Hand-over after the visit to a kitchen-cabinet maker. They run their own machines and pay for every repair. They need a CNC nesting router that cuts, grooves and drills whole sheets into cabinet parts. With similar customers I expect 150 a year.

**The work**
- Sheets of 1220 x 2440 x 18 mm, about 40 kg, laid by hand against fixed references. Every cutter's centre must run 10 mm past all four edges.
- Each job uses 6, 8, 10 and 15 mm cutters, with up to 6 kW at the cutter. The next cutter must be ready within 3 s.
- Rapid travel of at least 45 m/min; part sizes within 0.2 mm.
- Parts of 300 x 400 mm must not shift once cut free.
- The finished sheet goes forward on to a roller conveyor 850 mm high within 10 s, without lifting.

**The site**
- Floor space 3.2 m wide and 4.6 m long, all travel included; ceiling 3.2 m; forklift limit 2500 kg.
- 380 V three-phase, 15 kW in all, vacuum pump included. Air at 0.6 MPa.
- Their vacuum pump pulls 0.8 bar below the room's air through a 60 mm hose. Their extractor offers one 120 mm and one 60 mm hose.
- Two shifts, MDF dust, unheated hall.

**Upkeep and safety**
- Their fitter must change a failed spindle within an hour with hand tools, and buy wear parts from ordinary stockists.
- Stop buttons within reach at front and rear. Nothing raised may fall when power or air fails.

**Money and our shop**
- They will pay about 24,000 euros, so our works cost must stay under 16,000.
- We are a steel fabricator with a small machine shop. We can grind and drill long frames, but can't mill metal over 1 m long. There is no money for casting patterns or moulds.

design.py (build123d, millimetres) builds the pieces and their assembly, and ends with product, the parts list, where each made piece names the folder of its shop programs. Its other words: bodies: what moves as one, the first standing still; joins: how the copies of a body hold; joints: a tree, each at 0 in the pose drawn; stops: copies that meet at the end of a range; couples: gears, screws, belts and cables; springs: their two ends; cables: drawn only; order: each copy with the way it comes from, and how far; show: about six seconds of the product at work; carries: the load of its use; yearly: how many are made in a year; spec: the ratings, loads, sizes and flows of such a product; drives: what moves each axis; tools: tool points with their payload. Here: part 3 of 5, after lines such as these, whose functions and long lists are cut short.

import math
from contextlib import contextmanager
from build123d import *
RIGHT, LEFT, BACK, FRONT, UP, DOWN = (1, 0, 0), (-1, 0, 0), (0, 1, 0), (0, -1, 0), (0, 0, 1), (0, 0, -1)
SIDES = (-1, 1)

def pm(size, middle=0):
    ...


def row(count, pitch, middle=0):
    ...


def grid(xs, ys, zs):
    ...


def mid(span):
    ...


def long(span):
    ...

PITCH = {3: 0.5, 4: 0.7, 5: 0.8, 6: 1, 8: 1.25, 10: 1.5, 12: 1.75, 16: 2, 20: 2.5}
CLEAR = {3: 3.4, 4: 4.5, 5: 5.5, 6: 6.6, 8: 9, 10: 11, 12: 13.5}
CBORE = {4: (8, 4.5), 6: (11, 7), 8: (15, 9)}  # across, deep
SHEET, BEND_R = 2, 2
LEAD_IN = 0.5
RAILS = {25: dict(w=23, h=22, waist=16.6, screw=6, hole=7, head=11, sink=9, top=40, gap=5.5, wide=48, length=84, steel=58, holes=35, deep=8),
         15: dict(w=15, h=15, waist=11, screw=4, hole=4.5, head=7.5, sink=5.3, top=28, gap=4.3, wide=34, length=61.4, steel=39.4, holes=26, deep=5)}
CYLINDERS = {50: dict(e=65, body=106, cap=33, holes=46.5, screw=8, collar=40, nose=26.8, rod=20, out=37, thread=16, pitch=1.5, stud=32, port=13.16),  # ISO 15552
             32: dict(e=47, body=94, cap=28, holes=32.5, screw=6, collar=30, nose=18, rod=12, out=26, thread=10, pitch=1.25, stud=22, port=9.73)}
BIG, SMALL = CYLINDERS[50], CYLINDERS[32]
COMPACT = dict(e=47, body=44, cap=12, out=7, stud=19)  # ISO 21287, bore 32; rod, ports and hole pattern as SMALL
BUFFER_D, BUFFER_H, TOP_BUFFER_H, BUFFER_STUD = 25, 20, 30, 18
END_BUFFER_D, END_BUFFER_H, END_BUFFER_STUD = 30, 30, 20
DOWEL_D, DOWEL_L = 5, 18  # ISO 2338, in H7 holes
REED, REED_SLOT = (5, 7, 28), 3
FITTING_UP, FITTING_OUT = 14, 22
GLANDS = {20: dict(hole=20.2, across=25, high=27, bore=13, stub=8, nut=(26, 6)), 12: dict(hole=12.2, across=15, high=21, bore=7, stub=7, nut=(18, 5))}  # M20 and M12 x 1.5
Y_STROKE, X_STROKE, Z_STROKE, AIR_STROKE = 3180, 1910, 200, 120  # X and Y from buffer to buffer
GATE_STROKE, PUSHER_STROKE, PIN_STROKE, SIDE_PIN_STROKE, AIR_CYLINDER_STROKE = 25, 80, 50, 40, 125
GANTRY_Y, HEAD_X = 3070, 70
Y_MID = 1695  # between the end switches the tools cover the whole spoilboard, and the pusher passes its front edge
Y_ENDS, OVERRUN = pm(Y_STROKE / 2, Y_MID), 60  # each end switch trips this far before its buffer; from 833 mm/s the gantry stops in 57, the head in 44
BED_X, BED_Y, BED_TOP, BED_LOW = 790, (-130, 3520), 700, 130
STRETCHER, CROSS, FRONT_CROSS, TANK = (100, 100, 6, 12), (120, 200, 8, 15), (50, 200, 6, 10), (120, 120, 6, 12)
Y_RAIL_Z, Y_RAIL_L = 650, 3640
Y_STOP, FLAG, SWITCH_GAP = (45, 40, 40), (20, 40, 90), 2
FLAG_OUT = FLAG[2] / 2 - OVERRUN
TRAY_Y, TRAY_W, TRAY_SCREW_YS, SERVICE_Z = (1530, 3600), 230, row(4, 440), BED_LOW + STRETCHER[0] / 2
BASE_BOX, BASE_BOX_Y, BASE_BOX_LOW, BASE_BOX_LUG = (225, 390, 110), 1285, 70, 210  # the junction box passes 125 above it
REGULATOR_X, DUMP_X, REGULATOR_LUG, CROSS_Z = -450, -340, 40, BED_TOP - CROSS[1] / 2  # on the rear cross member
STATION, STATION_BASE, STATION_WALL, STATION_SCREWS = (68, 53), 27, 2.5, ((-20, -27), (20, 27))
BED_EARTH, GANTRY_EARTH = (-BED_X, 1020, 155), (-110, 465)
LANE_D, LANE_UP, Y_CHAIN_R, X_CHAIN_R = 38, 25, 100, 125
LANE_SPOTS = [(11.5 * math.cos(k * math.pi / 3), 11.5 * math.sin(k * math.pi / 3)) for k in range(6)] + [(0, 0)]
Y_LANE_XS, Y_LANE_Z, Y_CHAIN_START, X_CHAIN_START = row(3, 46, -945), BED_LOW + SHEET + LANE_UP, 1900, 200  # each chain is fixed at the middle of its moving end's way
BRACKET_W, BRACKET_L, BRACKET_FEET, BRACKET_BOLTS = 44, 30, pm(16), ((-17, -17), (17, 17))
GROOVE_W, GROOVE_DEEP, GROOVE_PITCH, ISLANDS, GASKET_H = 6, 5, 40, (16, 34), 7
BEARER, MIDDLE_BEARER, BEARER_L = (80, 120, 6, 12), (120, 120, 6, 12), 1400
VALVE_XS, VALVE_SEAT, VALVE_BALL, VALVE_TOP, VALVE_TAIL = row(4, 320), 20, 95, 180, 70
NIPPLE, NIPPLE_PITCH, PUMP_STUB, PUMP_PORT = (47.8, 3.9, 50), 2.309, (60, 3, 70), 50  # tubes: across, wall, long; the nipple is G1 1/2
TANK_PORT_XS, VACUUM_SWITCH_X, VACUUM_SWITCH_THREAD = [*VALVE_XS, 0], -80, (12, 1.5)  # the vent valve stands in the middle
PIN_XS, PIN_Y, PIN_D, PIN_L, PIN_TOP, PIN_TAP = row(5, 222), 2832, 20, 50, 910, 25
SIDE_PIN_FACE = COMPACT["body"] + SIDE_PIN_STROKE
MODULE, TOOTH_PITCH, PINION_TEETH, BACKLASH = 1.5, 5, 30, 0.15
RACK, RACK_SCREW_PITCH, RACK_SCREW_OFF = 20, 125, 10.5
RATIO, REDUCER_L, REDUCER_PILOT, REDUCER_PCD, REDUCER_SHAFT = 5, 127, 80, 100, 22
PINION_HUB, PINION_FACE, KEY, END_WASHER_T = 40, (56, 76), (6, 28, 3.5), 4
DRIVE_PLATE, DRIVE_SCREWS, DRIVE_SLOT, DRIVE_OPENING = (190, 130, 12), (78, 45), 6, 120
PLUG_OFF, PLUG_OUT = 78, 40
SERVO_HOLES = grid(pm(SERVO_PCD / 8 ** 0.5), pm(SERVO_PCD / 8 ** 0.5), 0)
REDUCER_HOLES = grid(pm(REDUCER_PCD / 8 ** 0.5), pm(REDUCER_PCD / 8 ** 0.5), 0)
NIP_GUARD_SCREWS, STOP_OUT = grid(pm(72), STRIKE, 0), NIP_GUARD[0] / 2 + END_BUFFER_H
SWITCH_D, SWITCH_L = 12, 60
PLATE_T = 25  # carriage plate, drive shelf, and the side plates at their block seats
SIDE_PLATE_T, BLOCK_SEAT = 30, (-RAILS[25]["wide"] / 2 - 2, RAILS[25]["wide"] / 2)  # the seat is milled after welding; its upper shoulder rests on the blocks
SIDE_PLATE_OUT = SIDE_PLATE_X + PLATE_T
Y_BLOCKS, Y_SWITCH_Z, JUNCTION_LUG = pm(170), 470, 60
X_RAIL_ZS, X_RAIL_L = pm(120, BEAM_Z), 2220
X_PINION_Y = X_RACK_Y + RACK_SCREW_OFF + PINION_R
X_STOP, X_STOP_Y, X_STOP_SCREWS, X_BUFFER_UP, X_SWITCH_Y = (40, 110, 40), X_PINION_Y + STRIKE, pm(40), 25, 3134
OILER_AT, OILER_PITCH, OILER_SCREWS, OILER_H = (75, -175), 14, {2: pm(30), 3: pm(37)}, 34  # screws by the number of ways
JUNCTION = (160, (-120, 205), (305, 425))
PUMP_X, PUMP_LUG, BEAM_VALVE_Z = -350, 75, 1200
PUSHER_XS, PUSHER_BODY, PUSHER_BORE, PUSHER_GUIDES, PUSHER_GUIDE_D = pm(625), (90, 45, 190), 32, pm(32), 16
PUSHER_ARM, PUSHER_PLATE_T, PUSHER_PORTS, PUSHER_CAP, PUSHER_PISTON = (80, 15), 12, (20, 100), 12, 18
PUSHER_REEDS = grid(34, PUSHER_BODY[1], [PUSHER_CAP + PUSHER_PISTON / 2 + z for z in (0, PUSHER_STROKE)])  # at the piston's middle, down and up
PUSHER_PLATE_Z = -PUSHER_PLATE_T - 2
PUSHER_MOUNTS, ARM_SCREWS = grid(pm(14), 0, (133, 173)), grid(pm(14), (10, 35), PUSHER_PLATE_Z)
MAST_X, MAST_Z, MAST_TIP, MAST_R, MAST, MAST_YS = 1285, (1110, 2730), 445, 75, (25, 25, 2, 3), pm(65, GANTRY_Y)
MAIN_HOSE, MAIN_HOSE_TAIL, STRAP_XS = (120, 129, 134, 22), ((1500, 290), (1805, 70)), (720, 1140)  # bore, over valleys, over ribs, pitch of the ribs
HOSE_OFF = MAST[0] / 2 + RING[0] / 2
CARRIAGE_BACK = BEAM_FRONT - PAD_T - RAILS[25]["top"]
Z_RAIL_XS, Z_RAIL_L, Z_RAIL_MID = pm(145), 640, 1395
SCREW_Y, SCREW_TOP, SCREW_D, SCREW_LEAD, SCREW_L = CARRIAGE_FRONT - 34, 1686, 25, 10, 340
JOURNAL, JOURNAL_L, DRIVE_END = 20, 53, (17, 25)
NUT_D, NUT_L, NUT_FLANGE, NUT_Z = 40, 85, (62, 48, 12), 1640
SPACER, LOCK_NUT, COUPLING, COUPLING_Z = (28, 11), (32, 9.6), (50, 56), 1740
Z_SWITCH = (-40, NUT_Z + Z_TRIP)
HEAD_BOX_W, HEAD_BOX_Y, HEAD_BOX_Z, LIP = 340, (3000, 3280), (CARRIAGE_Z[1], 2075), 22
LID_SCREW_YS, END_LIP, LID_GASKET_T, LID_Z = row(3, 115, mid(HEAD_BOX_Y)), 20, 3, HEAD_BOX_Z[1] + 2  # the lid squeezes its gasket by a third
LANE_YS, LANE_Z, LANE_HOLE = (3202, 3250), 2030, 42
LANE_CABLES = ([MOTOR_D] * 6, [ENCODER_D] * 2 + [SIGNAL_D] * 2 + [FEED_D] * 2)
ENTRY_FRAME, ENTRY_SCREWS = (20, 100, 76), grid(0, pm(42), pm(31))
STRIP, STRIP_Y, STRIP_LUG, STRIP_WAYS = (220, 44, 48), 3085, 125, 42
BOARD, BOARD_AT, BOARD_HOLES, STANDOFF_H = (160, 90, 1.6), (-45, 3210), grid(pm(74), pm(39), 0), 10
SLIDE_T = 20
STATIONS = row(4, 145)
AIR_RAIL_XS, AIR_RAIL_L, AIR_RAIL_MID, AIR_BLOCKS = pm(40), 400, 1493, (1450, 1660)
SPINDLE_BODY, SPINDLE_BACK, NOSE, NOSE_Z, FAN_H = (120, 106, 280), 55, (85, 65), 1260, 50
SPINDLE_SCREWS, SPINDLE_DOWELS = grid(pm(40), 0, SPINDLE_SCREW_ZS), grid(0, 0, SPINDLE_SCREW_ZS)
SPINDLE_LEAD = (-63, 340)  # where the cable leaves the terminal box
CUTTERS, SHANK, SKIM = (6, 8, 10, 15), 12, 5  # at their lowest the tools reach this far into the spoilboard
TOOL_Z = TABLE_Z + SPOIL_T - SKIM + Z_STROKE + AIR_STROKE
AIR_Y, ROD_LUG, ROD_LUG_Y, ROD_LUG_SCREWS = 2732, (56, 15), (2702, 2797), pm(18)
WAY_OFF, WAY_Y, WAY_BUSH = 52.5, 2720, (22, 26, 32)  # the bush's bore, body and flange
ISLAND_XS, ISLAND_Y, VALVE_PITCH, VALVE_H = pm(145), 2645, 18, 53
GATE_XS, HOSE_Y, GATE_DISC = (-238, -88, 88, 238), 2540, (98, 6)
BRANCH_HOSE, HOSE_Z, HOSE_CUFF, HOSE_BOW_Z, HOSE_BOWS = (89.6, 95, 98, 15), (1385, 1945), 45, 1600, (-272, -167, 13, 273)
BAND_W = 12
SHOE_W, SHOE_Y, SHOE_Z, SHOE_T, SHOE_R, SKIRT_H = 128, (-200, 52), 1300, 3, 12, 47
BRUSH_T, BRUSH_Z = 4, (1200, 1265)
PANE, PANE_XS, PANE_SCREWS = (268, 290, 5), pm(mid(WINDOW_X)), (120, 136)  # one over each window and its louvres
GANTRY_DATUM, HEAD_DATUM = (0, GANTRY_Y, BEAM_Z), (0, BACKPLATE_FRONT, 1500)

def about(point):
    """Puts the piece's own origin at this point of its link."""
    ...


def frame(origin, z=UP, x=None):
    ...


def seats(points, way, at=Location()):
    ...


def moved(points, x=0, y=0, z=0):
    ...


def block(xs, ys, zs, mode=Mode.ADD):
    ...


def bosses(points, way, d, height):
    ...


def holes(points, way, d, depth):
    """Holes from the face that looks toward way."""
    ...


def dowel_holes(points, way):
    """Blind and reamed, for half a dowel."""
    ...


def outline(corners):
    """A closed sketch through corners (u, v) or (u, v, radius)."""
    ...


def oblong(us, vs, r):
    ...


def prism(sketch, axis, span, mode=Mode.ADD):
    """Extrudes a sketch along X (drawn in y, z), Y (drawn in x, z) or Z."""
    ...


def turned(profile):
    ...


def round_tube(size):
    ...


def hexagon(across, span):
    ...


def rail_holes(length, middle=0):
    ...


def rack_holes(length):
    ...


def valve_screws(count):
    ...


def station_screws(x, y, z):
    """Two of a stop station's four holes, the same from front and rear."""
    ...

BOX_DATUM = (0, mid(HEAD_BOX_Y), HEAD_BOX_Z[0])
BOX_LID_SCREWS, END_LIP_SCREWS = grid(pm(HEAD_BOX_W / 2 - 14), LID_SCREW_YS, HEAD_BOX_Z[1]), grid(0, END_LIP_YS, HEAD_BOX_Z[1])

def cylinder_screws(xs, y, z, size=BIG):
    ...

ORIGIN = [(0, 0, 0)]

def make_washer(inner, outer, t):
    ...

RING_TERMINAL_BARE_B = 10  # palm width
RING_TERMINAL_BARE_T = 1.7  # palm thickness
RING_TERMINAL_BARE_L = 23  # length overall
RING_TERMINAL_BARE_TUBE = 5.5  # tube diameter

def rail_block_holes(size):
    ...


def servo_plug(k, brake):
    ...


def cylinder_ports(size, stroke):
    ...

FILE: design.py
COMPACT_PORTS = grid(0, COMPACT["e"] / 2, (COMPACT["cap"], SIDE_PIN_FACE - COMPACT["cap"]))


def make_compact_cylinder_body():
    e, cap = COMPACT["e"] / 2, COMPACT["cap"]
    with BuildPart() as body:
        prism(oblong(pm(e), pm(e), e / 5), "Z", (0, SIDE_PIN_FACE))
        holes([(0, 0, cap)], DOWN, 32, SIDE_PIN_FACE - 2 * cap)
        holes([(0, 0, SIDE_PIN_FACE)], UP, SMALL["rod"] + 0.1, cap)
        holes(cylinder_screws([0], 0, 0, SMALL), DOWN, CLEAR[5], SIDE_PIN_FACE)
        holes(COMPACT_PORTS, BACK, SMALL["port"], 7)
        block((e - REED_SLOT, e), pm(REED[0] / 2), (0, SIDE_PIN_FACE), Mode.SUBTRACT)
    return body.part


def make_compact_cylinder_rod():
    low, shoulder, r = COMPACT["cap"], SIDE_PIN_FACE + COMPACT["out"], SMALL["thread"] / 2
    top, tip = COMPACT["body"] - low, shoulder + COMPACT["stud"]
    return turned([(0, low), (15.95, low), (15.95, top), (SMALL["rod"] / 2, top), (SMALL["rod"] / 2, shoulder), (r, shoulder), (r, tip - 1), (r - 1, tip), (0, tip)])


def make_guided_cylinder_body():
    w, d, h = PUSHER_BODY
    with BuildPart() as body:
        prism(oblong(pm(w / 2), (0, d), 3), "Z", (0, h))
        holes([(0, d / 2, 0)], DOWN, 12.1, PUSHER_CAP)
        holes(grid(PUSHER_GUIDES, d / 2, 0), DOWN, PUSHER_GUIDE_D + 0.1, h)
        holes([(0, d / 2, PUSHER_CAP)], DOWN, PUSHER_BORE, PUSHER_STROKE + PUSHER_PISTON)
        holes(PUSHER_MOUNTS, FRONT, CLEAR[8], d)
        holes(grid(0, d, PUSHER_PORTS), BACK, SMALL["port"], 6)
        block(pm(REED[0] / 2, PUSHER_REEDS[0][0]), (d - REED_SLOT, d), (0, h), Mode.SUBTRACT)
    return body.part


def make_guided_cylinder_rods():
    w, d, h = PUSHER_BODY
    with BuildPart() as rods:
        prism(oblong(pm(w / 2 - 1), (2, d - 2), 3), "Z", (PUSHER_PLATE_Z, PUSHER_PLATE_Z + PUSHER_PLATE_T))
        bosses(grid(PUSHER_GUIDES, d / 2, PUSHER_PLATE_Z), UP, PUSHER_GUIDE_D, h - PUSHER_PLATE_Z)
        bosses([(0, d / 2, PUSHER_PLATE_Z)], UP, 12, PUSHER_STROKE + PUSHER_CAP - PUSHER_PLATE_Z)
        bosses([(0, d / 2, PUSHER_STROKE + PUSHER_CAP)], UP, PUSHER_BORE - 0.1, PUSHER_PISTON)
        holes(ARM_SCREWS, DOWN, 8, PUSHER_PLATE_T)
    return rods.part


def make_fitting(thread, tee=False):
    with BuildPart() as fitting:
        bosses(ORIGIN, DOWN, thread, 6)
        hexagon(thread + 3, (0, 5))
        bosses(ORIGIN, UP, 9, FITTING_UP)
        bosses([(-FITTING_OUT if tee else -6, 0, FITTING_UP)], RIGHT, 11, FITTING_OUT + (FITTING_OUT if tee else 6))
    return fitting.part


def valve_outlet(count, k, end):
    return (row(count, VALVE_PITCH)[k], 12 * end, VALVE_H)


VALVE_FEEDS = ((-5, 38, 10), (5, 38, 33))  # air, plug


def make_valve_block(count):
    with BuildPart() as valves:
        block(pm(count * VALVE_PITCH / 2 + 14), pm(30), (0, 20))
        for x in row(count, VALVE_PITCH):
            block(pm(VALVE_PITCH / 2 - 0.5, x), pm(30), (20, VALVE_H - 8))
        bosses([valve_outlet(count, k, end) for k in range(count) for end in SIDES], DOWN, 11, 8)
        bosses(VALVE_FEEDS, FRONT, 12, 8)
        holes(grid(valve_screws(count), 0, 20), UP, CLEAR[6], 20)
    return valves.part


def make_reed_switch():
    with BuildPart() as reed:
        block(pm(REED[0] / 2), (REED_SLOT - REED[1], REED_SLOT), pm(REED[2] / 2))
    return reed.part


def make_proximity_switch():
    with BuildPart() as switch:
        bosses(ORIGIN, UP, SWITCH_D, SWITCH_L - 8)
        bosses(ORIGIN, UP, 9, SWITCH_L)
    return switch.part


def make_spindle_body():
    (w, d, h), nose = SPINDLE_BODY, NOSE[1]
    x, front, top = w / 2, SPINDLE_BACK - d, nose + h
    with BuildPart() as body:
        add(turned([(0, 0), (NOSE[0] / 2 - 1, 0), (NOSE[0] / 2, 1), (NOSE[0] / 2, nose), (0, nose)]))
        prism(outline([(x, SPINDLE_BACK), (-x, SPINDLE_BACK), (-x, front + 10), (10 - x, front), (x - 10, front), (x, front + 10)]), "Z", (nose, top))
        for side in SIDES:  # cooling flutes
            holes(grid(side * x, row(5, 14), top), UP, 5, h)
        prism(oblong(pm(36), (front - 34, front + 2), 5), "Z", (top - 100, top - 20))  # terminal box
        bosses([(0, *SPINDLE_LEAD)], DOWN, 20, 16)
        add(turned([(0, 0), (20.03, 0), (20.03, 80), (32.5, 80), (32.5, 260), (12.53, 260), (12.53, top), (0, top)]), mode=Mode.SUBTRACT)
        holes(moved(SPINDLE_SCREWS, y=SPINDLE_BACK, z=-NOSE_Z), BACK, 8, 18)
        dowel_holes(moved(SPINDLE_DOWELS, y=SPINDLE_BACK, z=-NOSE_Z), BACK)
    return body.part


def make_spindle_fan_cover():
    (w, d, h), low = SPINDLE_BODY, NOSE[1] + SPINDLE_BODY[2]
    with BuildPart() as cover:
        prism(oblong(pm(w / 2 - 1), (SPINDLE_BACK - d + 2, SPINDLE_BACK - 2), 12), "Z", (low, low + FAN_H))
        chamfer(cover.edges().group_by(Axis.Z)[-1], 8)
        holes([(0, 0, low)], DOWN, 90, FAN_H - 4)
        with Locations(*grid(row(7, 10), 0, low + FAN_H)):
            Box(5, 60, 10, mode=Mode.SUBTRACT)
    return cover.part


def make_spindle_shaft():
    top = NOSE[1] + SPINDLE_BODY[2]
    return turned([(16.5, -40), (20, -40), (20, 80.05), (32, 80.05), (32, 259.95), (12.5, 259.95), (12.5, top + 10), (42, top + 10), (42, top + 28), (0, top + 28), (0, 10), (7, 10), (7, -6), (12, -6), (12, -8)])


def make_collet():  # ER32 with its nut
    with BuildPart() as collet:
        add(turned([(SHANK / 2, -47), (23, -47), (25, -45), (25, -24), (20, -24), (20, -40.5), (16.5, -40.5), (16.5, -40), (12, -8), (SHANK / 2, -8)]))
        with Locations((0, 0, -32)), PolarLocations(8, 6):  # slits
            Box(16, 0.6, 32, mode=Mode.SUBTRACT)
    return collet.part


def make_cutter(d):
    tip = TOOL_Z - NOSE_Z
    with BuildPart() as cutter:
        add(turned([(0, tip), (d / 2, tip), (d / 2, tip + 25), (SHANK / 2, tip + 29), (SHANK / 2, -12), (0, -12)]))
        for side in SIDES:  # two straight flutes
            prism(outline([(side * d / 5, 0), (side * d, 0), (side * d / 5, side * d)]), "Z", (tip, tip + 23), Mode.SUBTRACT)
    return cutter.part


def make_brush():
    x, (front, back), h = SHOE_W / 2, SHOE_Y, long(BRUSH_Z)
    with BuildPart() as brush:
        prism(oblong(pm(x + BRUSH_T), (front - BRUSH_T, back + BRUSH_T), SHOE_R + BRUSH_T), "Z", (0, h))
        prism(oblong(pm(x), SHOE_Y, SHOE_R), "Z", (0, h), Mode.SUBTRACT)
        with Locations(*grid(row(11, 10), mid(SHOE_Y), 0)):  # tufts
            Box(1, 2 * long(SHOE_Y), 2 * (h - 20), mode=Mode.SUBTRACT)
        with Locations(*grid(0, row(25, 10, mid(SHOE_Y)), 0)):
            Box(2 * SHOE_W, 1, 2 * (h - 20), mode=Mode.SUBTRACT)
    return brush.part


def ribbed(path, size, cuffs):
    """A wire-reinforced hose along a path in the x-z plane, plain at its ends."""
    bore_d, valley, rib, pitch = size
    count = 2 * round((path.length - sum(cuffs)) / pitch)
    stations = [0] + [cuffs[0] + k * (path.length - sum(cuffs)) / count for k in range(count + 1)] + [path.length]

    def ring(s, d):
        u = min(s / path.length, 1)
        return Wire.make_circle(d / 2, Plane(path @ u, x_dir=BACK, z_dir=path % u))

    with BuildPart() as hose:
        add(Solid.make_loft([ring(s, rib if k % 2 == 0 and 0 < k <= count else valley) for k, s in enumerate(stations)], ruled=True))
        add(Solid.make_loft([ring(s, bore_d) for s in stations[:1] + stations[1:-1:2] + stations[-1:]], ruled=True), mode=Mode.SUBTRACT)
    return hose.part


def make_branch_hose(k):
    bow, top, length = HOSE_BOWS[k] - STATIONS[k], GATE_XS[k] - STATIONS[k], long(HOSE_Z)
    points = [(0, 0, 5), (bow, 0, HOSE_BOW_Z - HOSE_Z[0]), (top, 0, length - HOSE_CUFF - 5)]
    with BuildLine() as path:
        Line((0, 0, 0), points[0])
        for a, b in zip(points, points[1:]):
            Spline(a, b, tangents=(UP, UP))
        Line(points[-1], (top, 0, length))
    return ribbed(path.wire(), BRANCH_HOSE, (5, HOSE_CUFF + 5))


def make_hose_cuff():
    return make_washer(*BRANCH_HOSE[:2], HOSE_CUFF)


def make_mast_hose():
    top, r = long(MAST_Z) + HOSE_OFF, MAST_R + HOSE_OFF
    knee, end = [(x - MAST_X, 0, z - MAST_Z[0]) for x, z in MAIN_HOSE_TAIL]
    with BuildLine() as path:
        Line((MAST_TIP - MAST_X, 0, top), (-MAST_R, 0, top))
        TangentArc((-MAST_R, 0, top), (HOSE_OFF, 0, top - r), tangent=RIGHT)
        Line((HOSE_OFF, 0, top - r), (HOSE_OFF, 0, 0))
        hanging = TangentArc((HOSE_OFF, 0, 0), knee, tangent=DOWN)
        TangentArc(knee, end, tangent=hanging % 1)
    return ribbed(path.wire(), MAIN_HOSE, (20, 20))


def make_hose_clamp(d):
    with BuildPart() as clamp:
        add(make_washer(d, d + 1.6, BAND_W))
        block(pm(11), (d / 2 + 0.2, d / 2 + 11), (0, BAND_W))  # worm housing
        bosses([(11, d / 2 + 6, BAND_W / 2)], RIGHT, 7, 7)
    return clamp.part


def make_zone_gasket():
    (w, length), zs = (n * GROOVE_PITCH / 2 for n in ISLANDS), (-GROOVE_DEEP, GASKET_H - GROOVE_DEEP)  # the spoilboard squeezes it flush
    with BuildPart() as cord:
        prism(oblong(pm(w + GROOVE_W / 2), pm(length + GROOVE_W / 2), GROOVE_W / 2), "Z", zs)
        block(pm(w - GROOVE_W / 2), pm(length - GROOVE_W / 2), zs, Mode.SUBTRACT)
    return cord.part


def make_lid_gasket():
    zs = (HEAD_BOX_Z[1], HEAD_BOX_Z[1] + LID_GASKET_T)
    with BuildPart() as gasket, about(BOX_DATUM):
        prism(oblong(pm(HEAD_BOX_W / 2 - 5), pm(long(HEAD_BOX_Y) / 2 - 3, mid(HEAD_BOX_Y)), 3), "Z", zs)
        block(pm(HEAD_BOX_W / 2 - LIP), pm(long(HEAD_BOX_Y) / 2 - END_LIP - 1, mid(HEAD_BOX_Y)), zs, Mode.SUBTRACT)
        holes(BOX_LID_SCREWS + END_LIP_SCREWS, DOWN, CLEAR[4], LID_GASKET_T)
    return gasket.part


def make_guard_pane():
    w, h, t = PANE
    with BuildPart() as pane:
        prism(oblong(pm(w / 2), pm(h / 2), 4), "Y", (-t, 0))
        holes(grid(pm(PANE_SCREWS[0]), 0, pm(PANE_SCREWS[1])), BACK, CLEAR[4], t)
    return pane.part


def make_vent_valve():
    with BuildPart() as valve:
        add(turned([(0, VALVE_SEAT), (33, VALVE_SEAT), (33, 105), (12, 112), (12, 115), (24, 115), (24, 170), (0, 170)]))  # body and coil
        bosses([(0, 0, 80)], BACK, 40, 65)  # silencer
        holes([(0, 0, VALVE_SEAT)], DOWN, NIPPLE[0], NIPPLE[2] - VALVE_SEAT)
    return valve.part


def make_vacuum_switch():
    with BuildPart() as switch:
        bosses(ORIGIN, DOWN, VACUUM_SWITCH_THREAD[0], 10)
        hexagon(24, (0, 12))
        bosses(ORIGIN, UP, 22, 70)
    return switch.part


def make_valve_nipple():
    return round_tube(NIPPLE)


def make_zone_valve_body():
    with BuildPart() as body:
        add(turned([(0, VALVE_SEAT), (38, VALVE_SEAT), (38, 55), (33, 55), (33, 62), (38, 62), (38, 128), (28, 138), (28, VALVE_TOP + 26), (0, VALVE_TOP + 26)]))
        bosses([(0, 0, VALVE_TOP)], FRONT, 48, VALVE_TAIL)
        bosses([(0, 0, VALVE_BALL)], BACK, 28, 56)
        holes([(0, 0, VALVE_SEAT)], DOWN, NIPPLE[0], NIPPLE[2] - VALVE_SEAT)
        holes([(0, 0, VALVE_SEAT)], DOWN, 38, VALVE_TOP + 20 - VALVE_SEAT)
        holes([(0, -VALVE_TAIL, VALVE_TOP)], FRONT, 36, VALVE_TAIL)
        holes([(0, 56, VALVE_BALL)], BACK, 16.1, 56)
        with Locations((0, 0, VALVE_BALL)):
            Sphere(30, mode=Mode.SUBTRACT)
    return body.part


def make_zone_valve_ball():
    with BuildPart() as ball:
        Sphere(30)
        bosses(ORIGIN, BACK, 16, 80)
        holes([(0, 0, 30)], UP, 38, 60)
        prism(oblong(pm(12), pm(50), 10), "Y", (72, 92))  # handle
    return ball.part


def lugs(points, way, t=3):
    bosses(points, way, 26, t)
    holes(points, tuple(-v for v in way), CLEAR[6], t)


def make_base_box():
    w, length, h = BASE_BOX
    low = BASE_BOX_LOW - SERVICE_Z
    with BuildPart() as box:
        prism(oblong(pm(length / 2), (low, low + h), 6), "X", (-w, -3))
        block((-3, 0), pm(BASE_BOX_LUG), pm(13))
        lugs(grid(0, pm(BASE_BOX_LUG), 0), LEFT)
        for y in row(3, 125):  # keyed sockets: spindles, servos, control
            prism(oblong(pm(55, y), pm(22, low + h / 2), 5), "X", (-w - 28, -w))
            prism(oblong(pm(50, y), pm(17, low + h / 2), 2), "X", (-w - 28, -w - 8), Mode.SUBTRACT)
    return box.part


Y_CHAIN_TOP = Y_LANE_Z + 2 * Y_CHAIN_R
JUNCTION_TAPS = [(x + SIDE_PLATE_OUT - u, JUNCTION[1][1], Y_CHAIN_TOP - Y_SWITCH_Z + v) for x in Y_LANE_XS for u, v in BRACKET_BOLTS]

def make_junction_box():
    w, ys, zs = JUNCTION
    with BuildPart() as box, about((0, 0, Y_SWITCH_Z)):
        prism(oblong(ys, zs, 6), "X", (-w, 0))
        for y in pm(JUNCTION_LUG):
            block((-3, 0), pm(10, y), (zs[1], Y_SWITCH_Z + 10))
        holes(grid(0, pm(JUNCTION_LUG), Y_SWITCH_Z), RIGHT, CLEAR[6], 3)
        holes(moved(JUNCTION_TAPS, z=Y_SWITCH_Z), BACK, 4, 14)
    return box.part


AIR_PORTS = grid(-30, pm(36), 30)


def air_unit():
    block((-3, 0), pm(REGULATOR_LUG), pm(13))
    block((-55, -3), pm(26), (5, 55))
    bosses(AIR_PORTS[:1], BACK, 16, AIR_PORTS[1][1] - AIR_PORTS[0][1])
    lugs(grid(0, pm(REGULATOR_LUG), 0), LEFT)


def make_air_regulator():
    with BuildPart() as unit:
        air_unit()
        with Locations((-30, 0, 0)):
            add(turned([(0, -60), (14, -60), (21, -45), (21, 55), (17, 55), (17, 100), (0, 100)]))  # bowl and knob
        bosses([(-55, 0, 30)], LEFT, 42, 20)  # gauge
    return unit.part


def make_dump_valve():
    with BuildPart() as valve:
        air_unit()
        block((-40, -8), pm(15), (55, 100))  # coil
        bosses([(-30, 0, 5)], DOWN, 20, 45)  # silencer
        bosses([(-55, 0, 30)], LEFT, 34, 22)  # knob
        holes([(-70, 0, 47)], UP, 7, 34)  # for a padlock
    return valve.part


STATION_ENTRY = (0, -STATION[0] / 2, STATION_BASE / 2)


def station_half(outside, inside):
    half = STATION[0] / 2
    prism(oblong(pm(half), pm(half), 5), "Z", outside)
    prism(oblong(pm(half - STATION_WALL), pm(half - STATION_WALL), 3), "Z", inside, Mode.SUBTRACT)


def make_stop_station_base():
    with BuildPart() as base:
        station_half((0, STATION_BASE), (STATION_WALL, STATION_BASE))
        bosses([STATION_ENTRY], BACK, 25, GLANDS[20]["stub"] + 1)
        holes([STATION_ENTRY], FRONT, 20, GLANDS[20]["stub"] + 1)
        holes([(side * u, v, 0) for u, v in STATION_SCREWS for side in SIDES], DOWN, CLEAR[4], STATION_WALL)
    return base.part


def make_stop_station_lid():
    with BuildPart() as lid:
        station_half((STATION_BASE, STATION[1]), (STATION_BASE, STATION[1] - STATION_WALL))
        bosses([(0, 0, STATION[1])], UP, 29.5, 11)
    return lid.part


def make_stop_button():
    return turned([(0, 64), (11, 64), (11, 73), (20, 75), (20, 86), (14, 92), (0, 92)])


def make_oil_pump():
    with BuildPart() as pump:
        block(pm(PUMP_LUG), (0, 3), pm(13))
        prism(oblong(pm(60), (3, 88), 12), "Z", (-90, 20))  # tank
        prism(oblong(pm(56), (3, 84), 4), "Z", (20, 85))
        bosses([(30, 50, 85)], UP, 30, 10)
        lugs(grid(pm(PUMP_LUG), 0, 0), BACK)
    return pump.part


def oiler_ports(ways):
    """Its two ends, and its outlets."""
    return grid(0, pm(OILER_SCREWS[ways][1] + 8), 10), grid(0, row(ways, OILER_PITCH), OILER_H)


def make_oil_distributor(ways):
    ends, outlets = oiler_ports(ways)
    with BuildPart() as manifold:
        block(pm(11), [y for _, y, _ in ends], (0, 20))
        bosses(outlets, DOWN, 10, OILER_H - 20)
        holes(grid(0, OILER_SCREWS[ways], 20), UP, CLEAR[6], 20)
    return manifold.part


def make_terminal_strip():
    w, d, h = STRIP
    with BuildPart() as strip:
        block(pm(STRIP_LUG + 4), pm(17.5), (0, 2))  # top-hat rail
        block(pm(w / 2), pm(d / 2), (2, h))
        with Locations(*grid(row(STRIP_WAYS - 1, w / STRIP_WAYS), 0, h)):
            Box(0.8, d, 16, mode=Mode.SUBTRACT)
        holes(grid(pm(STRIP_LUG), 0, 2), UP, CLEAR[4], 2)
    return strip.part


def make_gland(size):
    g = GLANDS[size]
    r, high = 0.48 * g["across"], g["high"]
    with BuildPart() as gland:
        add(turned([(0, -g["stub"]), (size / 2, -g["stub"]), (size / 2, 0), (r, 0), (r, 0.75 * high), (g["bore"] / 2 + 1.2, high), (0, high)]))
        for zs in ((1, 0.24 * high), (0.28 * high, 0.64 * high)):  # body and dome nut
            hexagon(g["across"], zs)
        holes([(0, 0, high)], UP, g["bore"], high + g["stub"])
    return gland.part


ENTRY_TAPS = [(ENTRY_FRAME[0], y - mid(LANE_YS) + u, v) for y in LANE_YS for u, v in BRACKET_BOLTS]


def make_chain_gland():
    t, w, h = ENTRY_FRAME
    with BuildPart() as entry:
        prism(oblong(pm(w / 2), pm(h / 2), 4), "X", (0, t))
        for y, sizes in zip(LANE_YS, LANE_CABLES):
            for (u, v), d in zip(LANE_SPOTS, sizes):
                holes([(t, y - mid(LANE_YS) + u, -v)], RIGHT, d, t)
        holes(ENTRY_SCREWS, LEFT, CLEAR[4], t)
        holes(ENTRY_TAPS, RIGHT, 4, 14)
    return entry.part


def chain_bracket(foot):
    block(pm(BRACKET_W / 2), (-foot, BRACKET_W / 2), pm(BRACKET_L / 2))
    holes([(0, 0, BRACKET_L / 2)], UP, LANE_D + 0.5, BRACKET_L)


def make_fixed_chain_bracket():
    with BuildPart() as bracket:
        chain_bracket(LANE_UP)
        holes(grid(BRACKET_FEET, -LANE_UP, 0), FRONT, 4, 8)
    return bracket.part


def make_moving_chain_bracket():
    with BuildPart() as bracket:
        chain_bracket(BRACKET_W / 2)
        holes([(u, v, BRACKET_L / 2) for u, v in BRACKET_BOLTS], UP, CLEAR[4], BRACKET_L)
    return bracket.part


def make_cable_bush():
    inner, body, rim = (d / 2 for d in WAY_BUSH)
    return turned([(inner + 1, 2), (rim, 2), (rim, 0), (body, 0), (body, LEAD_IN - SLIDE_T), (body - LEAD_IN, -SLIDE_T), (inner + 1, -SLIDE_T), (inner, 1 - SLIDE_T), (inner, 1)])


# ================================================================ list of pieces
WHITE, BLUE, BLACK, ZINC, ANODISED = "white paint", "#1d43a6 paint", "blackened steel", "zinc steel", "anodised aluminium"
STEEL, SHEET_STEEL, ALUMINIUM = "mild steel S235", "steel DC01", "aluminium 6061-T6"
PIECES = {}


def made(material, finish, *names, **words):
    for name in names:
        PIECES[name] = {"folder": name.lower().replace(" ", "_"), "material": material, "finish": finish, **words}


def bought(name, sold_as, material, finish, grams, threads=(), **words):
    PIECES[name] = {"bought": sold_as, "material": material, "finish": finish, "grams": grams, **({"threads": list(threads)} if threads else {}), **words}


def threads(points, way, d, depth, pitch=None, male=False):
    return [{"male": male, "d": d, "pitch": pitch or PITCH[d], "from": list(p), "to": list(Vector(p) - Vector(way) * depth)} for p in points]


made(STEEL, WHITE, "Left side beam", "Right side beam", "Side beam cap", "Leg", "Foot plate", "Stretcher", "Box stretcher", "Tray stretcher", "Cross member", "Front cross member",
     "Rear cross member", "Tie", "Front tie", "Vacuum tank", "Hose stub", "Bearer", "Middle bearer", "Table side", "Pin bar", "Y rail pad", "Y rack pad", "Y stop", "Switch flag",
     "Apron lug", "Side plate", "Column foot", "Gusset", "Column", "Column toe", "Corbel", "Column cap", "Beam seat", "Beam", "Left beam end", "Right beam end", "X rail pad", "X rack pad",
     "Mast tube", "Mast rung", "Hose ring", "Mast web", "Mast flange", "Shoe top", "Hose spigot", "Tank lug")
made(STEEL, BLUE, "Pusher bar", "Pusher end", "Pusher web", "Collector stay", "Collector lid", "Collector outlet", "Pusher arm", "Pusher face", "Deck rib", "Stop pad")
made("alloy steel 42CrMo4", BLACK, "Air stop")
made(STEEL, BLACK, "X stop", "Drive plate", "Rod lug", "Bearing cap", "Gate disc")
made("steel C45", BLACK, "Bearing spacer")
made("steel C45", BLACK, "Stop pin", "Side pin", threads=threads(ORIGIN, DOWN, SMALL["thread"], PIN_TAP, SMALL["pitch"]))
made(SHEET_STEEL, WHITE, "Apron", "Apron rim", "Rear panel", "Y chain tray", "X chain tray", "Guard wing", "Shoe skirt")
made(SHEET_STEEL, BLUE, "Name panel", "Name panel rim", "Dust trough", "Trough back", "Trough end", "Rail guard", "Side panel", "Rear deck", "Drive cover", "Drive cover end",
     "Terminal box", "Terminal box front", "Terminal box back", "Terminal box lip", "Terminal box lid", "Valve cover", "Collector", "Head guard")
made(ALUMINIUM, ANODISED, "Carriage plate", "Drive shelf", "Carriage cheek", "Rail riser", "Z motor plate", "Bearing block", "Tail block", "Nut block", "Backplate", "Cylinder shelf",
     "Spindle plate", "Spindle mount", "Shoe clamp", "Pinion guard")
PIECES["Rod lug"]["threads"] = threads([(WAY_OFF, WAY_Y - AIR_Y, ROD_LUG[1] / 2)], UP, 20, ROD_LUG[1], 1.5)
PIECES["Vacuum tank"]["threads"] = threads([(VACUUM_SWITCH_X, 0, TANK[1] / 2)], UP, VACUUM_SWITCH_THREAD[0], TANK[2], VACUUM_SWITCH_THREAD[1])
for name, point, way, t in (("Side plate", (PLATE_T, 0, Y_SWITCH_Z - Y_RAIL_Z), RIGHT, SIDE_PLATE_T), ("Drive shelf", (0, X_SWITCH_Y - X_PINION_Y, PLATE_T), UP, PLATE_T),
                            ("Carriage plate", (Z_SWITCH[0], CARRIAGE_BACK - HEAD_DATUM[1], Z_SWITCH[1] - HEAD_DATUM[2]), BACK, PLATE_T)):
    PIECES[name]["threads"] = threads([point], way, SWITCH_D, t, 1)
made("rubber NBR", "#1d43a6 rubber", "Pusher lip")
made("phenolic laminate", "black plastic", "Vacuum plate")
made("PVC", "grey plastic", "Port pipe")
made("MDF", "#d9c8b6 MDF", "Spoilboard")
made("FR4", "green plastic", "Head board")

for name, sold_as in (("Foot nut", "ISO4035 M20"), ("Rod nut", "ISO4035 M16x1.5"), ("Stop nut", "ISO4032 M8"), ("Panel nut", "ISO4032 M6"), ("Washer M10", "ISO7089 M10"),
                      ("Washer M12", "ISO7089 M12"), ("Earth nut", "ISO7040 M6"), ("Clinch nut", "CLINCH M4"), ("Stand-off", f"STANDOFF M3x{SHEET + STANDOFF_H}"),
                      ("Dowel", "ISO2338 8x24"), ("Locating dowel", f"ISO2338 {DOWEL_D}x{DOWEL_L}"), ("Tail bearing inner ring", "BEARING 6004"), ("Tail bearing outer ring", "BEARING 6004")):
    PIECES[name] = {"bought": sold_as}
bought("Levelling foot", "machine levelling foot M20, base 100, 1500 kg", "steel", ZINC, 800, threads([(0, 0, 90)], UP, 20, 68, male=True))
bought("Buffer", "rubber buffer 25 x 20, one stud M6", "rubber", "black rubber", 22, threads(ORIGIN, UP, 6, BUFFER_STUD, male=True))
bought("Top buffer", "rubber buffer 25 x 30, one stud M6", "rubber", "black rubber", 28, threads(ORIGIN, UP, 6, BUFFER_STUD, male=True))
bought("End buffer", "rubber buffer 30 x 30, one stud M8", "rubber", "black rubber", 45, threads(ORIGIN, UP, 8, END_BUFFER_STUD, male=True))
bought("Weld stud", "weld stud M6 x 25, ISO 13918 PT, copper-plated steel 4.8", "steel", "copper", 5, threads([(0, 0, 25)], UP, 6, 24, male=True))
bought("Panel spacer", "steel spacer tube 8 x 14, 14 long", "steel", ZINC, 11)
bought("Earth stud", "weld stud M6 x 12, ISO 13918 PT, copper-plated steel, for earthing", "steel", "copper", 3, threads([(0, 0, 12)], UP, 6, 11, male=True))
bought("Ring terminal", "bare ring terminal 6 mm2, M6", "copper, tinned", "tin", 2.1)
for name, size, length in (("Y rail", 25, Y_RAIL_L), ("X rail", 25, X_RAIL_L), ("Z rail", 25, Z_RAIL_L), ("Air slide rail", 15, AIR_RAIL_L)):
    bought(name, f"profile rail {size}, {length} long", "bearing steel", "ground steel", round(length * {25: 3.21, 15: 1.45}[size]))
for size, grams, load, oiled in ((25, 510, 26.5, "with oil port"), (15, 180, 11.4, "greased for life")):
    bought(f"Rail block {size}", f"ball carriage for profile rail {size}, preloaded, {load} kN, {oiled}", "bearing steel", "ground steel", grams, threads(rail_block_holes(size), UP, RAILS[size]["screw"], RAILS[size]["deep"]))
RACK_SET, REDUCER = "helical rack and pinion set, module 1.5, 30 teeth, hardened and ground", "planetary reducer 5:1, size 90, 110 N m, clamp hub input"
SERVO = "AC servo motor 130, 220 V, 850 W, 5.4 N m at 1500 rpm, 14 N m peak, 3000 rpm at most, 17-bit encoder"
BRAKED_SERVO = SERVO + ", 24 V spring brake of 12 N m"
bought("Y rack", RACK_SET, "steel C45", BLACK, 8800)
bought("X rack", RACK_SET, "steel C45", BLACK, 5400)
bought("Pinion", RACK_SET, "steel C45", BLACK, 320)
bought("Pinion key", "parallel key DIN 6885 B 6 x 6 x 28", "steel C45", "bright steel", 8)
bought("Pinion washer", "shaft end washer 8.4 x 30 x 4", "steel", ZINC, 20)
bought("Reducer housing", REDUCER, "steel and aluminium", "aluminium", 3300, threads(REDUCER_HOLES, UP, 6, 15) + threads(moved(SERVO_HOLES, z=-REDUCER_L), DOWN, 8, 20))
bought("Reducer input", REDUCER, "steel", "bright steel", 500)
bought("Reducer output", REDUCER, "steel", "bright steel", 1100, threads([(0, 0, PINION_FACE[1] - 1)], UP, 8, 20))
bought("Servo stator", SERVO, "steel and copper", "black paint", 3800)
bought("Servo rotor", SERVO, "steel", "bright steel", 1700)
bought("Braked servo stator", BRAKED_SERVO, "steel and copper", "black paint", 5500)
bought("Braked servo rotor", BRAKED_SERVO, "steel", "bright steel", 2000)
BALL_SCREW, ANGULAR = f"ball screw and nut 25 x 10, thread {SCREW_L} long, 29 kN", "angular contact ball bearing 7204, sealed, 20 x 47 x 14"
bought("Ball screw", BALL_SCREW, "bearing steel", "bright steel", 1470, threads(ORIGIN, UP, SCREW_D, SCREW_L, SCREW_LEAD, True) + threads([(0, 0, JOURNAL_L)], UP, JOURNAL, 15, 1, True))
bought("Ball nut", BALL_SCREW, "bearing steel", "grey steel", 570, threads([(0, 0, NUT_FLANGE[2])], UP, SCREW_D, NUT_L, SCREW_LEAD))
bought("Fixed bearing inner ring", ANGULAR, "bearing steel", "bright steel", 40)
bought("Fixed bearing outer ring", ANGULAR, "bearing steel", "bright steel", 70)
bought("Lock nut", "self-locking bearing nut GUK M20 x 1, with nylon ring", "steel", BLACK, 30, threads(ORIGIN, DOWN, JOURNAL, LOCK_NUT[1], 1))
bought("Circlip", "external circlip DIN 471 for a 20 mm shaft", "spring steel", BLACK, 2)
bought("Coupling", "clamp hub disc coupling 50 x 56, bores 17 and 19, 25 N m", "aluminium", "aluminium", 250)
for name, bore_d, stroke, grams in (("Slide", 50, AIR_CYLINDER_STROKE, (1230, 680)), ("Gate", 50, GATE_STROKE, (860, 430)), ("Pin", 32, PIN_STROKE, (480, 170))):
    s, sold_as = CYLINDERS[bore_d], f"ISO 15552 air cylinder {bore_d} x {stroke}, magnetic piston"
    bought(f"{name} cylinder", sold_as, "aluminium", ANODISED, grams[0], threads(cylinder_screws([0], 0, 0, s), UP, s["screw"], 16) + threads(cylinder_ports(s, stroke), BACK, s["port"], 10, {50: 1.337, 32: 0.907}[bore_d]))
    bought(f"{name} rod", sold_as, "chromed steel C45", "chrome", grams[1], threads([(0, 0, s["out"] + s["stud"])], UP, s["thread"], s["stud"], s["pitch"], True))
SIDE_CYLINDER = f"ISO 21287 compact air cylinder 32 x {SIDE_PIN_STROKE}, magnetic piston"
bought("Side pin cylinder", SIDE_CYLINDER, "aluminium", ANODISED, 290, threads(COMPACT_PORTS, BACK, SMALL["port"], 7, 0.907))
bought("Side pin rod", SIDE_CYLINDER, "chromed steel C45", "chrome", 110, threads([(0, 0, SIDE_PIN_FACE + COMPACT["out"] + COMPACT["stud"])], UP, SMALL["thread"], COMPACT["stud"], SMALL["pitch"], True))
GUIDED = f"guided air cylinder {PUSHER_BORE} x {PUSHER_STROKE}, three rods, magnetic piston"
bought("Pusher cylinder", GUIDED, "aluminium", "dark grey paint", 1700, threads(grid(0, PUSHER_BODY[1], PUSHER_PORTS), BACK, SMALL["port"], 6, 0.907))
bought("Pusher rods", GUIDED, "steel", "dark grey paint", 1100, threads(ARM_SCREWS, DOWN, 8, PUSHER_PLATE_T))
for name, sold_as, port, pitch in (("Large elbow", "push-in elbow G1/4, tube 6, with flow control", BIG["port"], 1.337), ("Small elbow", "push-in elbow G1/8, tube 6", SMALL["port"], 0.907), ("Small tee", "push-in tee G1/8, tube 6", SMALL["port"], 0.907)):
    bought(name, sold_as, "brass", "black plastic", 18, threads(ORIGIN, UP, port, 6, pitch, True))
for name, count in (("Valve island", 4), ("Pusher valves", 2), ("Pin valve", 2)):
    bought(name, f"valve manifold, {count} x 5/2 solenoid valve 24 V 3 W, with sensor inputs and a pilot check valve in each lifting line", "aluminium", "grey plastic", 150 + 130 * count)
bought("Reed switch", "cylinder reed switch 24 V, clip-in", "PA6", "black plastic", 6)
bought("Proximity switch", "inductive switch M12, 24 V, 4 mm on steel and aluminium alike", "brass", "chrome", 35, threads([(0, 0, SWITCH_L - 8)], UP, SWITCH_D, SWITCH_L - 8, 1, True))
bought("Switch nut", "thin nut M12 x 1", "brass", "chrome", 4, threads(ORIGIN, DOWN, SWITCH_D, 4, 1))
SPINDLE_KW = (4.5, 4.5, 6, 6)
for kw, name, grams in ((4.5, "Light", 10000), (6, "Heavy", 11500)):
    sold_as = f"air-cooled spindle motor {kw} kW, 380 V, 24000 rpm, ER32"
    bought(f"{name} spindle body", sold_as, "aluminium and copper", "aluminium", grams, threads(moved(SPINDLE_SCREWS, y=SPINDLE_BACK, z=-NOSE_Z), BACK, 8, 18))
    bought(f"{name} spindle fan cover", sold_as, "PA6", "black plastic", 250)
    bought(f"{name} spindle shaft", sold_as, "steel", "bright steel", 4200, threads([(0, 0, -40)], DOWN, 40, 16, 1.5, True))
bought("Collet", "spring collet ER32 for a 12 mm shank, with clamp nut M40 x 1.5", "steel", BLACK, 300, threads([(0, 0, -24)], UP, 40, 16, 1.5))
for d, grams in zip(CUTTERS, (38, 41, 44, 58)):
    bought(f"Cutter {d}", f"carbide-tipped router cutter {d} mm, two straight flutes, shank 12", "steel", "grey steel", grams)
bought("Brush", "clip-on strip brush, 45 mm nylon bristles", "nylon", "#a5866a plastic", 150)
for name, grams in (("Branch hose A", 370), ("Branch hose B", 370), ("Branch hose C", 370), ("Branch hose D", 370), ("Hose cuff", 30)):
    bought(name, "wire-reinforced dust hose with plain cuffs, bore 90, 800 long, compresses to half", "TPU rubber", "#c9bdb6 plastic", grams)
bought("Mast hose", "wire-reinforced dust hose, bore 120", "TPU rubber", "#b09a72 plastic", 3200)
bought("Outlet cuff", "plain cuff for dust hose, bore 120", "TPU rubber", "#b09a72 plastic", 70)
bought("Outlet clamp", "worm-drive hose clamp 120 to 140", "stainless steel", "stainless steel", 45)
bought("Hose clamp", "worm-drive hose clamp 80 to 100", "stainless steel", "stainless steel", 35)
bought("Zone gasket", "sponge rubber gasket cord 6 x 7", "foam", "black rubber", 60)
bought("Lid gasket", f"self-adhesive sponge rubber gasket frame, {LID_GASKET_T} thick", "foam", "black rubber", 10)
bought("Guard pane", f"polycarbonate sheet {PANE[2]} thick, cut and drilled to size", "polycarbonate", "#cfdde3 plastic", 466)
bought("Vent valve", "solenoid vacuum breaker G1 1/2, 24 V 10 W, shut without power, with silencer", "aluminium", "aluminium", 900, threads([(0, 0, VALVE_SEAT)], DOWN, NIPPLE[0], NIPPLE[2] - VALVE_SEAT, NIPPLE_PITCH))
bought("Vacuum switch", "vacuum switch M12 x 1.5 with seal, 24 V, two set points", "stainless steel", "stainless steel", 90, threads(ORIGIN, UP, VACUUM_SWITCH_THREAD[0], 10, VACUUM_SWITCH_THREAD[1], True))
bought("Valve nipple", "welding nipple G1 1/2, 50 long", STEEL, WHITE, 210, threads([(0, 0, NIPPLE[2])], UP, NIPPLE[0], NIPPLE[2] - VALVE_SEAT + 5, NIPPLE_PITCH, True))
ZONE_VALVE = "PVC ball valve DN40 with threaded union G1 1/2 and elbow hose tail"
bought("Zone valve body", ZONE_VALVE, "PVC", "grey plastic", 650, threads([(0, 0, VALVE_SEAT)], DOWN, NIPPLE[0], NIPPLE[2] - VALVE_SEAT, NIPPLE_PITCH))
bought("Zone valve ball", ZONE_VALVE, "PVC", "red plastic", 120)
bought("Connector box", "connector box with three keyed heavy-duty sockets, 500 V 35 A", "steel", "grey paint", 4500)
bought("Junction box", "steel junction box with terminals and glands, IP54", "steel", "grey paint", 3500, threads(JUNCTION_TAPS, BACK, 4, 14))
bought("Air regulator", "filter-regulator G1/4, 0.6 MPa, with gauge and pressure switch", "aluminium", "grey plastic", 550)
bought("Dump valve", "lockable soft-start exhaust valve G1/4, 24 V 3 W, vents without power", "aluminium", "grey plastic", 450)
STOP_STATION = "boxed mushroom stop button, 68 square, one entry tapped M20, head 40, 2 NC, IP65"
bought("Stop station base", STOP_STATION, "ABS", "grey plastic", 40, threads([STATION_ENTRY], FRONT, 20, GLANDS[20]["stub"] + 1, 1.5))
bought("Stop station lid", STOP_STATION, "ABS", "yellow plastic", 45)
bought("Stop button", STOP_STATION, "PA6", "red plastic", 14)
bought("Oil pump", "electric way-oil pump 24 V 20 W, 1 litre", "PA6", "#c98a3a plastic", 1900)
bought("Oil distributor", "metering oil distributor, two ways", "aluminium", "aluminium", 90)
bought("Head distributor", "metering oil distributor, three ways and a through port", "aluminium", "aluminium", 110)
bought("Terminal strip", f"rail terminals, {STRIP_WAYS} ways with 8 for earth, 2.5 mm2, 24 A, with screen clamps, on a top-hat rail", "PA6", "grey plastic", 480)
for size, cables, grams in ((20, "7 to 13", (12, 2.5)), (12, "3.5 to 7", (3.5, 1.2))):
    bought(f"Gland M{size}", f"cable gland M{size} x 1.5, cable {cables} mm, nylon", "PA6", "black plastic", grams[0], threads(ORIGIN, UP, size, GLANDS[size]["stub"], 1.5, True))
    bought(f"Gland nut M{size}", f"nylon lock nut M{size} x 1.5", "PA6", "black plastic", grams[1], threads(ORIGIN, DOWN, size, GLANDS[size]["nut"][1], 1.5))
bought("Chain gland", "split cable entry frame with sealing inserts and strain relief for 12 cables, IP65", "PA6", "black plastic", 160, threads(ENTRY_TAPS, RIGHT, 4, 14))
bought("Fixed chain bracket", "fixed end bracket for drag chain 38, with strain relief", "PA6", "black plastic", 35, threads(grid(BRACKET_FEET, -LANE_UP, 0), FRONT, 4, 8))
bought("Moving chain bracket", "flanged moving end bracket for drag chain 38, with strain relief", "PA6", "black plastic", 30)
bought("Cable bush", "flanged plain bush 22 x 26 x 20, nylon", "PA6", "black plastic", 4)

# ================================================================ where each copy sits, in the order of assembly
# Screws on gantry, carriage and head, the pinions' end screws and the stop pins go in with medium-strength thread locker.
PLACES, BODIES, JOINS, STEPS = {}, {"bed": []}, [], [[]]
JOINTS, STOPS, COUPLES, DRIVES, TOOLS, STRETCHED, CABLES = [], [], [], [], [], [], []
SCREW_KINDS = {"Cap screw": "ISO4762", "Button screw": "ISO7380", "Hexagon bolt": "ISO4017", "Set screw": "ISO4026"}
HEAD, GANTRY = Pos(HEAD_X, 0, 0), Pos(0, GANTRY_Y, 0)


def sided(side):
    return Rot(0, 0, 90 - 90 * side)


def heading(at, way):
    return tuple(round(v, 6) + 0.0 for v in (at * Pos(way)).position - at.position)


def spot(at, point=(0, 0, 0)):
    return tuple(round(v, 3) + 0.0 for v in (at * Pos(point)).position)


def lay(piece, places, body):
    names = []
    for at in places if isinstance(places, list) else [places]:
        PLACES.setdefault(piece, []).append(at)
        names.append(f"{piece}-{len(PLACES[piece])}")
    BODIES.setdefault(body, []).extend(names)
    return names


def step(names, way, travel, **words):
    """Comes from a direction, or along two moves."""
    route = {"path": [list(way), list(travel)]} if isinstance(travel, tuple) else {"from": list(way), "travel": travel}
    STEPS[-1].append({"put": list(names), **route, **words})


def join(names, others, by):
    JOINS.extend([a, b, by] for a in names for b in others)


def fit(piece, places, body, way=UP, travel=120, to=(), by="weld", **words):
    names = lay(piece, places, body)
    step(names, way, travel, **words)
    join(names, to, by)
    return names


def fit_unit(parts, at, way, travel=120):
    names = [lay(piece, at, body)[0] for piece, body in parts]
    step(names, way, travel)
    return names


def screws(d, length, points, way, body, at=Location(), kind="Cap screw", aside=None):
    piece = f"{kind} M{d}x{length}"
    PIECES[piece] = {"bought": f"{SCREW_KINDS[kind]} M{d}x{length}"}
    out = heading(at, way)
    return fit(piece, seats(points, way, at), body, *((tuple(v * (length + 4) for v in out), aside) if aside else (out, length + 4)))


def buttons(points, way, body, at=Location(), d=6, length=10):
    return screws(d, length, points, way, body, at, "Button screw")


@contextmanager
def group(name, way, travel):
    STEPS.append([])
    yield
    inner = STEPS.pop()
    STEPS[-1].append({"group": name, "steps": inner})
    step(["@" + name], way, travel)


def joint(name, kind, on, at, axis, **words):
    JOINTS.append({"name": name, "type": kind, "on": on, "moves": name, "at": list(at), "axis": list(axis), **words})


def fit_rail(piece, size, length, at, body, screw_length):
    s = RAILS[size]
    fit(piece, at, body, heading(at, UP), 40)
    screws(s["screw"], screw_length, grid(rail_holes(length), 0, s["h"] - s["sink"]), UP, body, at)


def fit_rack(piece, length, at, body):
    rack = fit(piece, at, body, heading(at, UP), 60)
    screws(6, 25, grid(rack_holes(length), -RACK_SCREW_OFF, RACK - CBORE[6][1]), UP, body, at)
    return rack[0]


def fit_switch(at, grip, body):
    way = heading(at, UP)
    fit("Proximity switch", at, body, way, SWITCH_L)
    fit("Switch nut", at * Pos(0, 0, grip), body, way, 25)
    return spot(at, (0, 0, SWITCH_L))


def fit_port(piece, at, barrel, body):
    """A push-in fitting; gives the point where its tube starts."""
    place = frame(spot(at), heading(at, UP), barrel)
    fit(piece, place, body, heading(at, UP), 12)
    return spot(place, (FITTING_OUT, 0, FITTING_UP))


def clinch(points, way, body, sheet, at=Location()):
    fit("Clinch nut", seats(points, way, at), body, heading(at, way), 6, to=sheet, by="press")


def dowels(points, way, body, to, at=Location(), proud=DOWEL_L / 2):
    """Pressed into the face that looks toward way."""
    fit("Locating dowel", [seat * Pos(0, 0, proud - DOWEL_L) for seat in seats(points, way, at)], body, heading(at, way), DOWEL_L + 4, to=to, by="press")


def fit_reed(point, out, body, cylinder):
    """Clipped into a cylinder's slot; gives the point where its lead starts."""
    at = frame(point, UP, Vector(UP).cross(Vector(out)))
    fit("Reed switch", at, body, out, 20, to=cylinder[:1], by="clamp")
    return spot(at, (0, REED_SLOT - REED[1], 0))


def fit_stop_station(point, body, way=BACK):
    """Faces the rear or the front; gives the point where its cable starts."""
    at = frame(point, way, (-way[1], 0, 0))
    with group(f"stop station {point[0]:g}", way, 120):
        fit("Stop station base", at, body)
        fit("Gland M20", at * frame(STATION_ENTRY, FRONT, RIGHT), body, DOWN, 15)
    buttons(moved(station_screws(*point), y=way[1] * STATION_WALL), way, body, d=4)
    fit_unit([("Stop station lid", body), ("Stop button", body)], at, way)
    return spot(at, STATION_ENTRY)


def fit_oiler(piece, ways, at, body):
    """Gives the points of its two ends and of its outlets."""
    fit(piece, at, body, heading(at, UP), 50)
    screws(6, 30, grid(0, OILER_SCREWS[ways], 20), UP, body, at)
    return [[spot(at, p) for p in ports] for ports in oiler_ports(ways)]


def fit_moving_brackets(places, body):
    for at in places:
        fit("Moving chain bracket", at * Pos(0, 0, BRACKET_L / 2), body, heading(at, UP), 40)
        screws(4, 40, [(u, v, BRACKET_L) for u, v in BRACKET_BOLTS], UP, body, at)


def weld_earth(at, body, to):
    """An earth stud, masked from paint."""
    fit("Earth stud", at, body, heading(at, UP), 20, to=to)


def fit_earth(at, body):
    """Gives the point where the earth lead leaves."""
    lug = at * Pos(0, 0, 1)
    fit("Ring terminal", lug, body, heading(at, UP), 15)
    fit("Earth nut", lug * Pos(0, 0, RING_TERMINAL_BARE_T) * Rot(0, 0, 30), body, heading(at, UP), 15)
    return spot(lug, (RING_TERMINAL_BARE_L - RING_TERMINAL_BARE_B / 2, 0, RING_TERMINAL_BARE_TUBE / 2))


def air_axis(name, on, at, axis, span, cylinders, force, speed):
    """force is each cylinder's pull at 0.6 MPa, the weaker of its two ways."""
    joint(name, "slide", on, at, axis, range=list(span))
    DRIVES.extend({"joint": name, "by": parts, "rated": force, "peak": force, "speed": speed} for parts in cylinders)


def fit_rack_drive(name, at, on, axis, rack, sense, wall, guard_way, hub_turn=0):
    """Servo, 5:1 reducer and pinion on a slotted plate: 30 mm a turn of the motor. hub_turn brings the clamp hub's key hole to an open side."""
    pinion_body, rotor_body, out, back = name + " pinion", name + " rotor", heading(at, UP), heading(at, DOWN)
    motor = at * Pos(0, 0, -REDUCER_L) * Rot(0, 0, 90)
    guard = fit("Pinion guard", at * Pos(0, 0, DRIVE_PLATE[2] + wall), on, guard_way, 320)
    screws(8, wall + 5, moved(NIP_GUARD_SCREWS, z=DRIVE_PLATE[2] + CBORE[8][1]), DOWN, on, at)
    with group(name + " reducer", back, 200):
        housing, hub = (lay(piece, at * Rot(0, 0, hub_turn), body)[0] for piece, body in (("Reducer housing", on), ("Reducer input", rotor_body)))
        shaft = lay("Reducer output", at, pinion_body)[0]
        step([housing, hub, shaft], back, 120)
        fit("Drive plate", at, on, out, 100)
        screws(6, 25, moved(REDUCER_HOLES, z=DRIVE_PLATE[2]), UP, on, at)
        fit("Pinion key", at, pinion_body, heading(at, BACK), 60)
        pinion = fit("Pinion", at, pinion_body, out, 50)
        fit("Pinion washer", at * Pos(0, 0, PINION_FACE[1]), pinion_body, out, 20)
        screws(8, 20, [(0, 0, PINION_FACE[1] + END_WASHER_T)], UP, pinion_body, at)
    bolts = grid(pm(DRIVE_SCREWS[0]), pm(DRIVE_SCREWS[1]), 0)
    fit("Washer M10", seats(bolts, DOWN, at), on, back, 20)
    screws(10, 35, moved(bolts, z=-2), DOWN, on, at)
    stator, rotor = fit_unit([("Servo stator", on), ("Servo rotor", rotor_body)], motor, back, 120)
    join([hub], [rotor], "clamp")
    screws(8, 30, moved(SERVO_HOLES, z=-12), DOWN, on, motor)
    joint(pinion_body, "hinge", on, spot(at), out)
    joint(rotor_body, "hinge", on, spot(motor), out)
    COUPLES.append({"follows": pinion_body, "drive": axis, "ratio": sense * 360 / (PINION_TEETH * TOOTH_PITCH), "between": [pinion[0], rack], "unit": True})
    COUPLES.append({"follows": rotor_body, "drive": pinion_body, "ratio": RATIO, "between": [hub, shaft], "unit": True})
    DRIVES.append({"joint": axis, "by": [stator, rotor], "rated": 1070, "peak": 2780, "speed": 833})
    return guard[0], [spot(motor * Pos(servo_plug(k, 0)), (PLUG_OUT, 0, 0)) for k in (0, 1)]


# ---------------------------------------------------------------- the bed, MIG welded
Y_FLAG_YS, Y_STOP_YS = pm(Y_STROKE / 2 + FLAG_OUT, Y_MID), pm((Y_STROKE + Y_STOP[1]) / 2 + STOP_OUT, Y_MID)
Y_RANGE, BED_STUD = [y - GANTRY_Y for y in Y_ENDS], frame(BED_EARTH, LEFT, BACK)
BEARER_Z = BED_TOP + BEARER[1] / 2
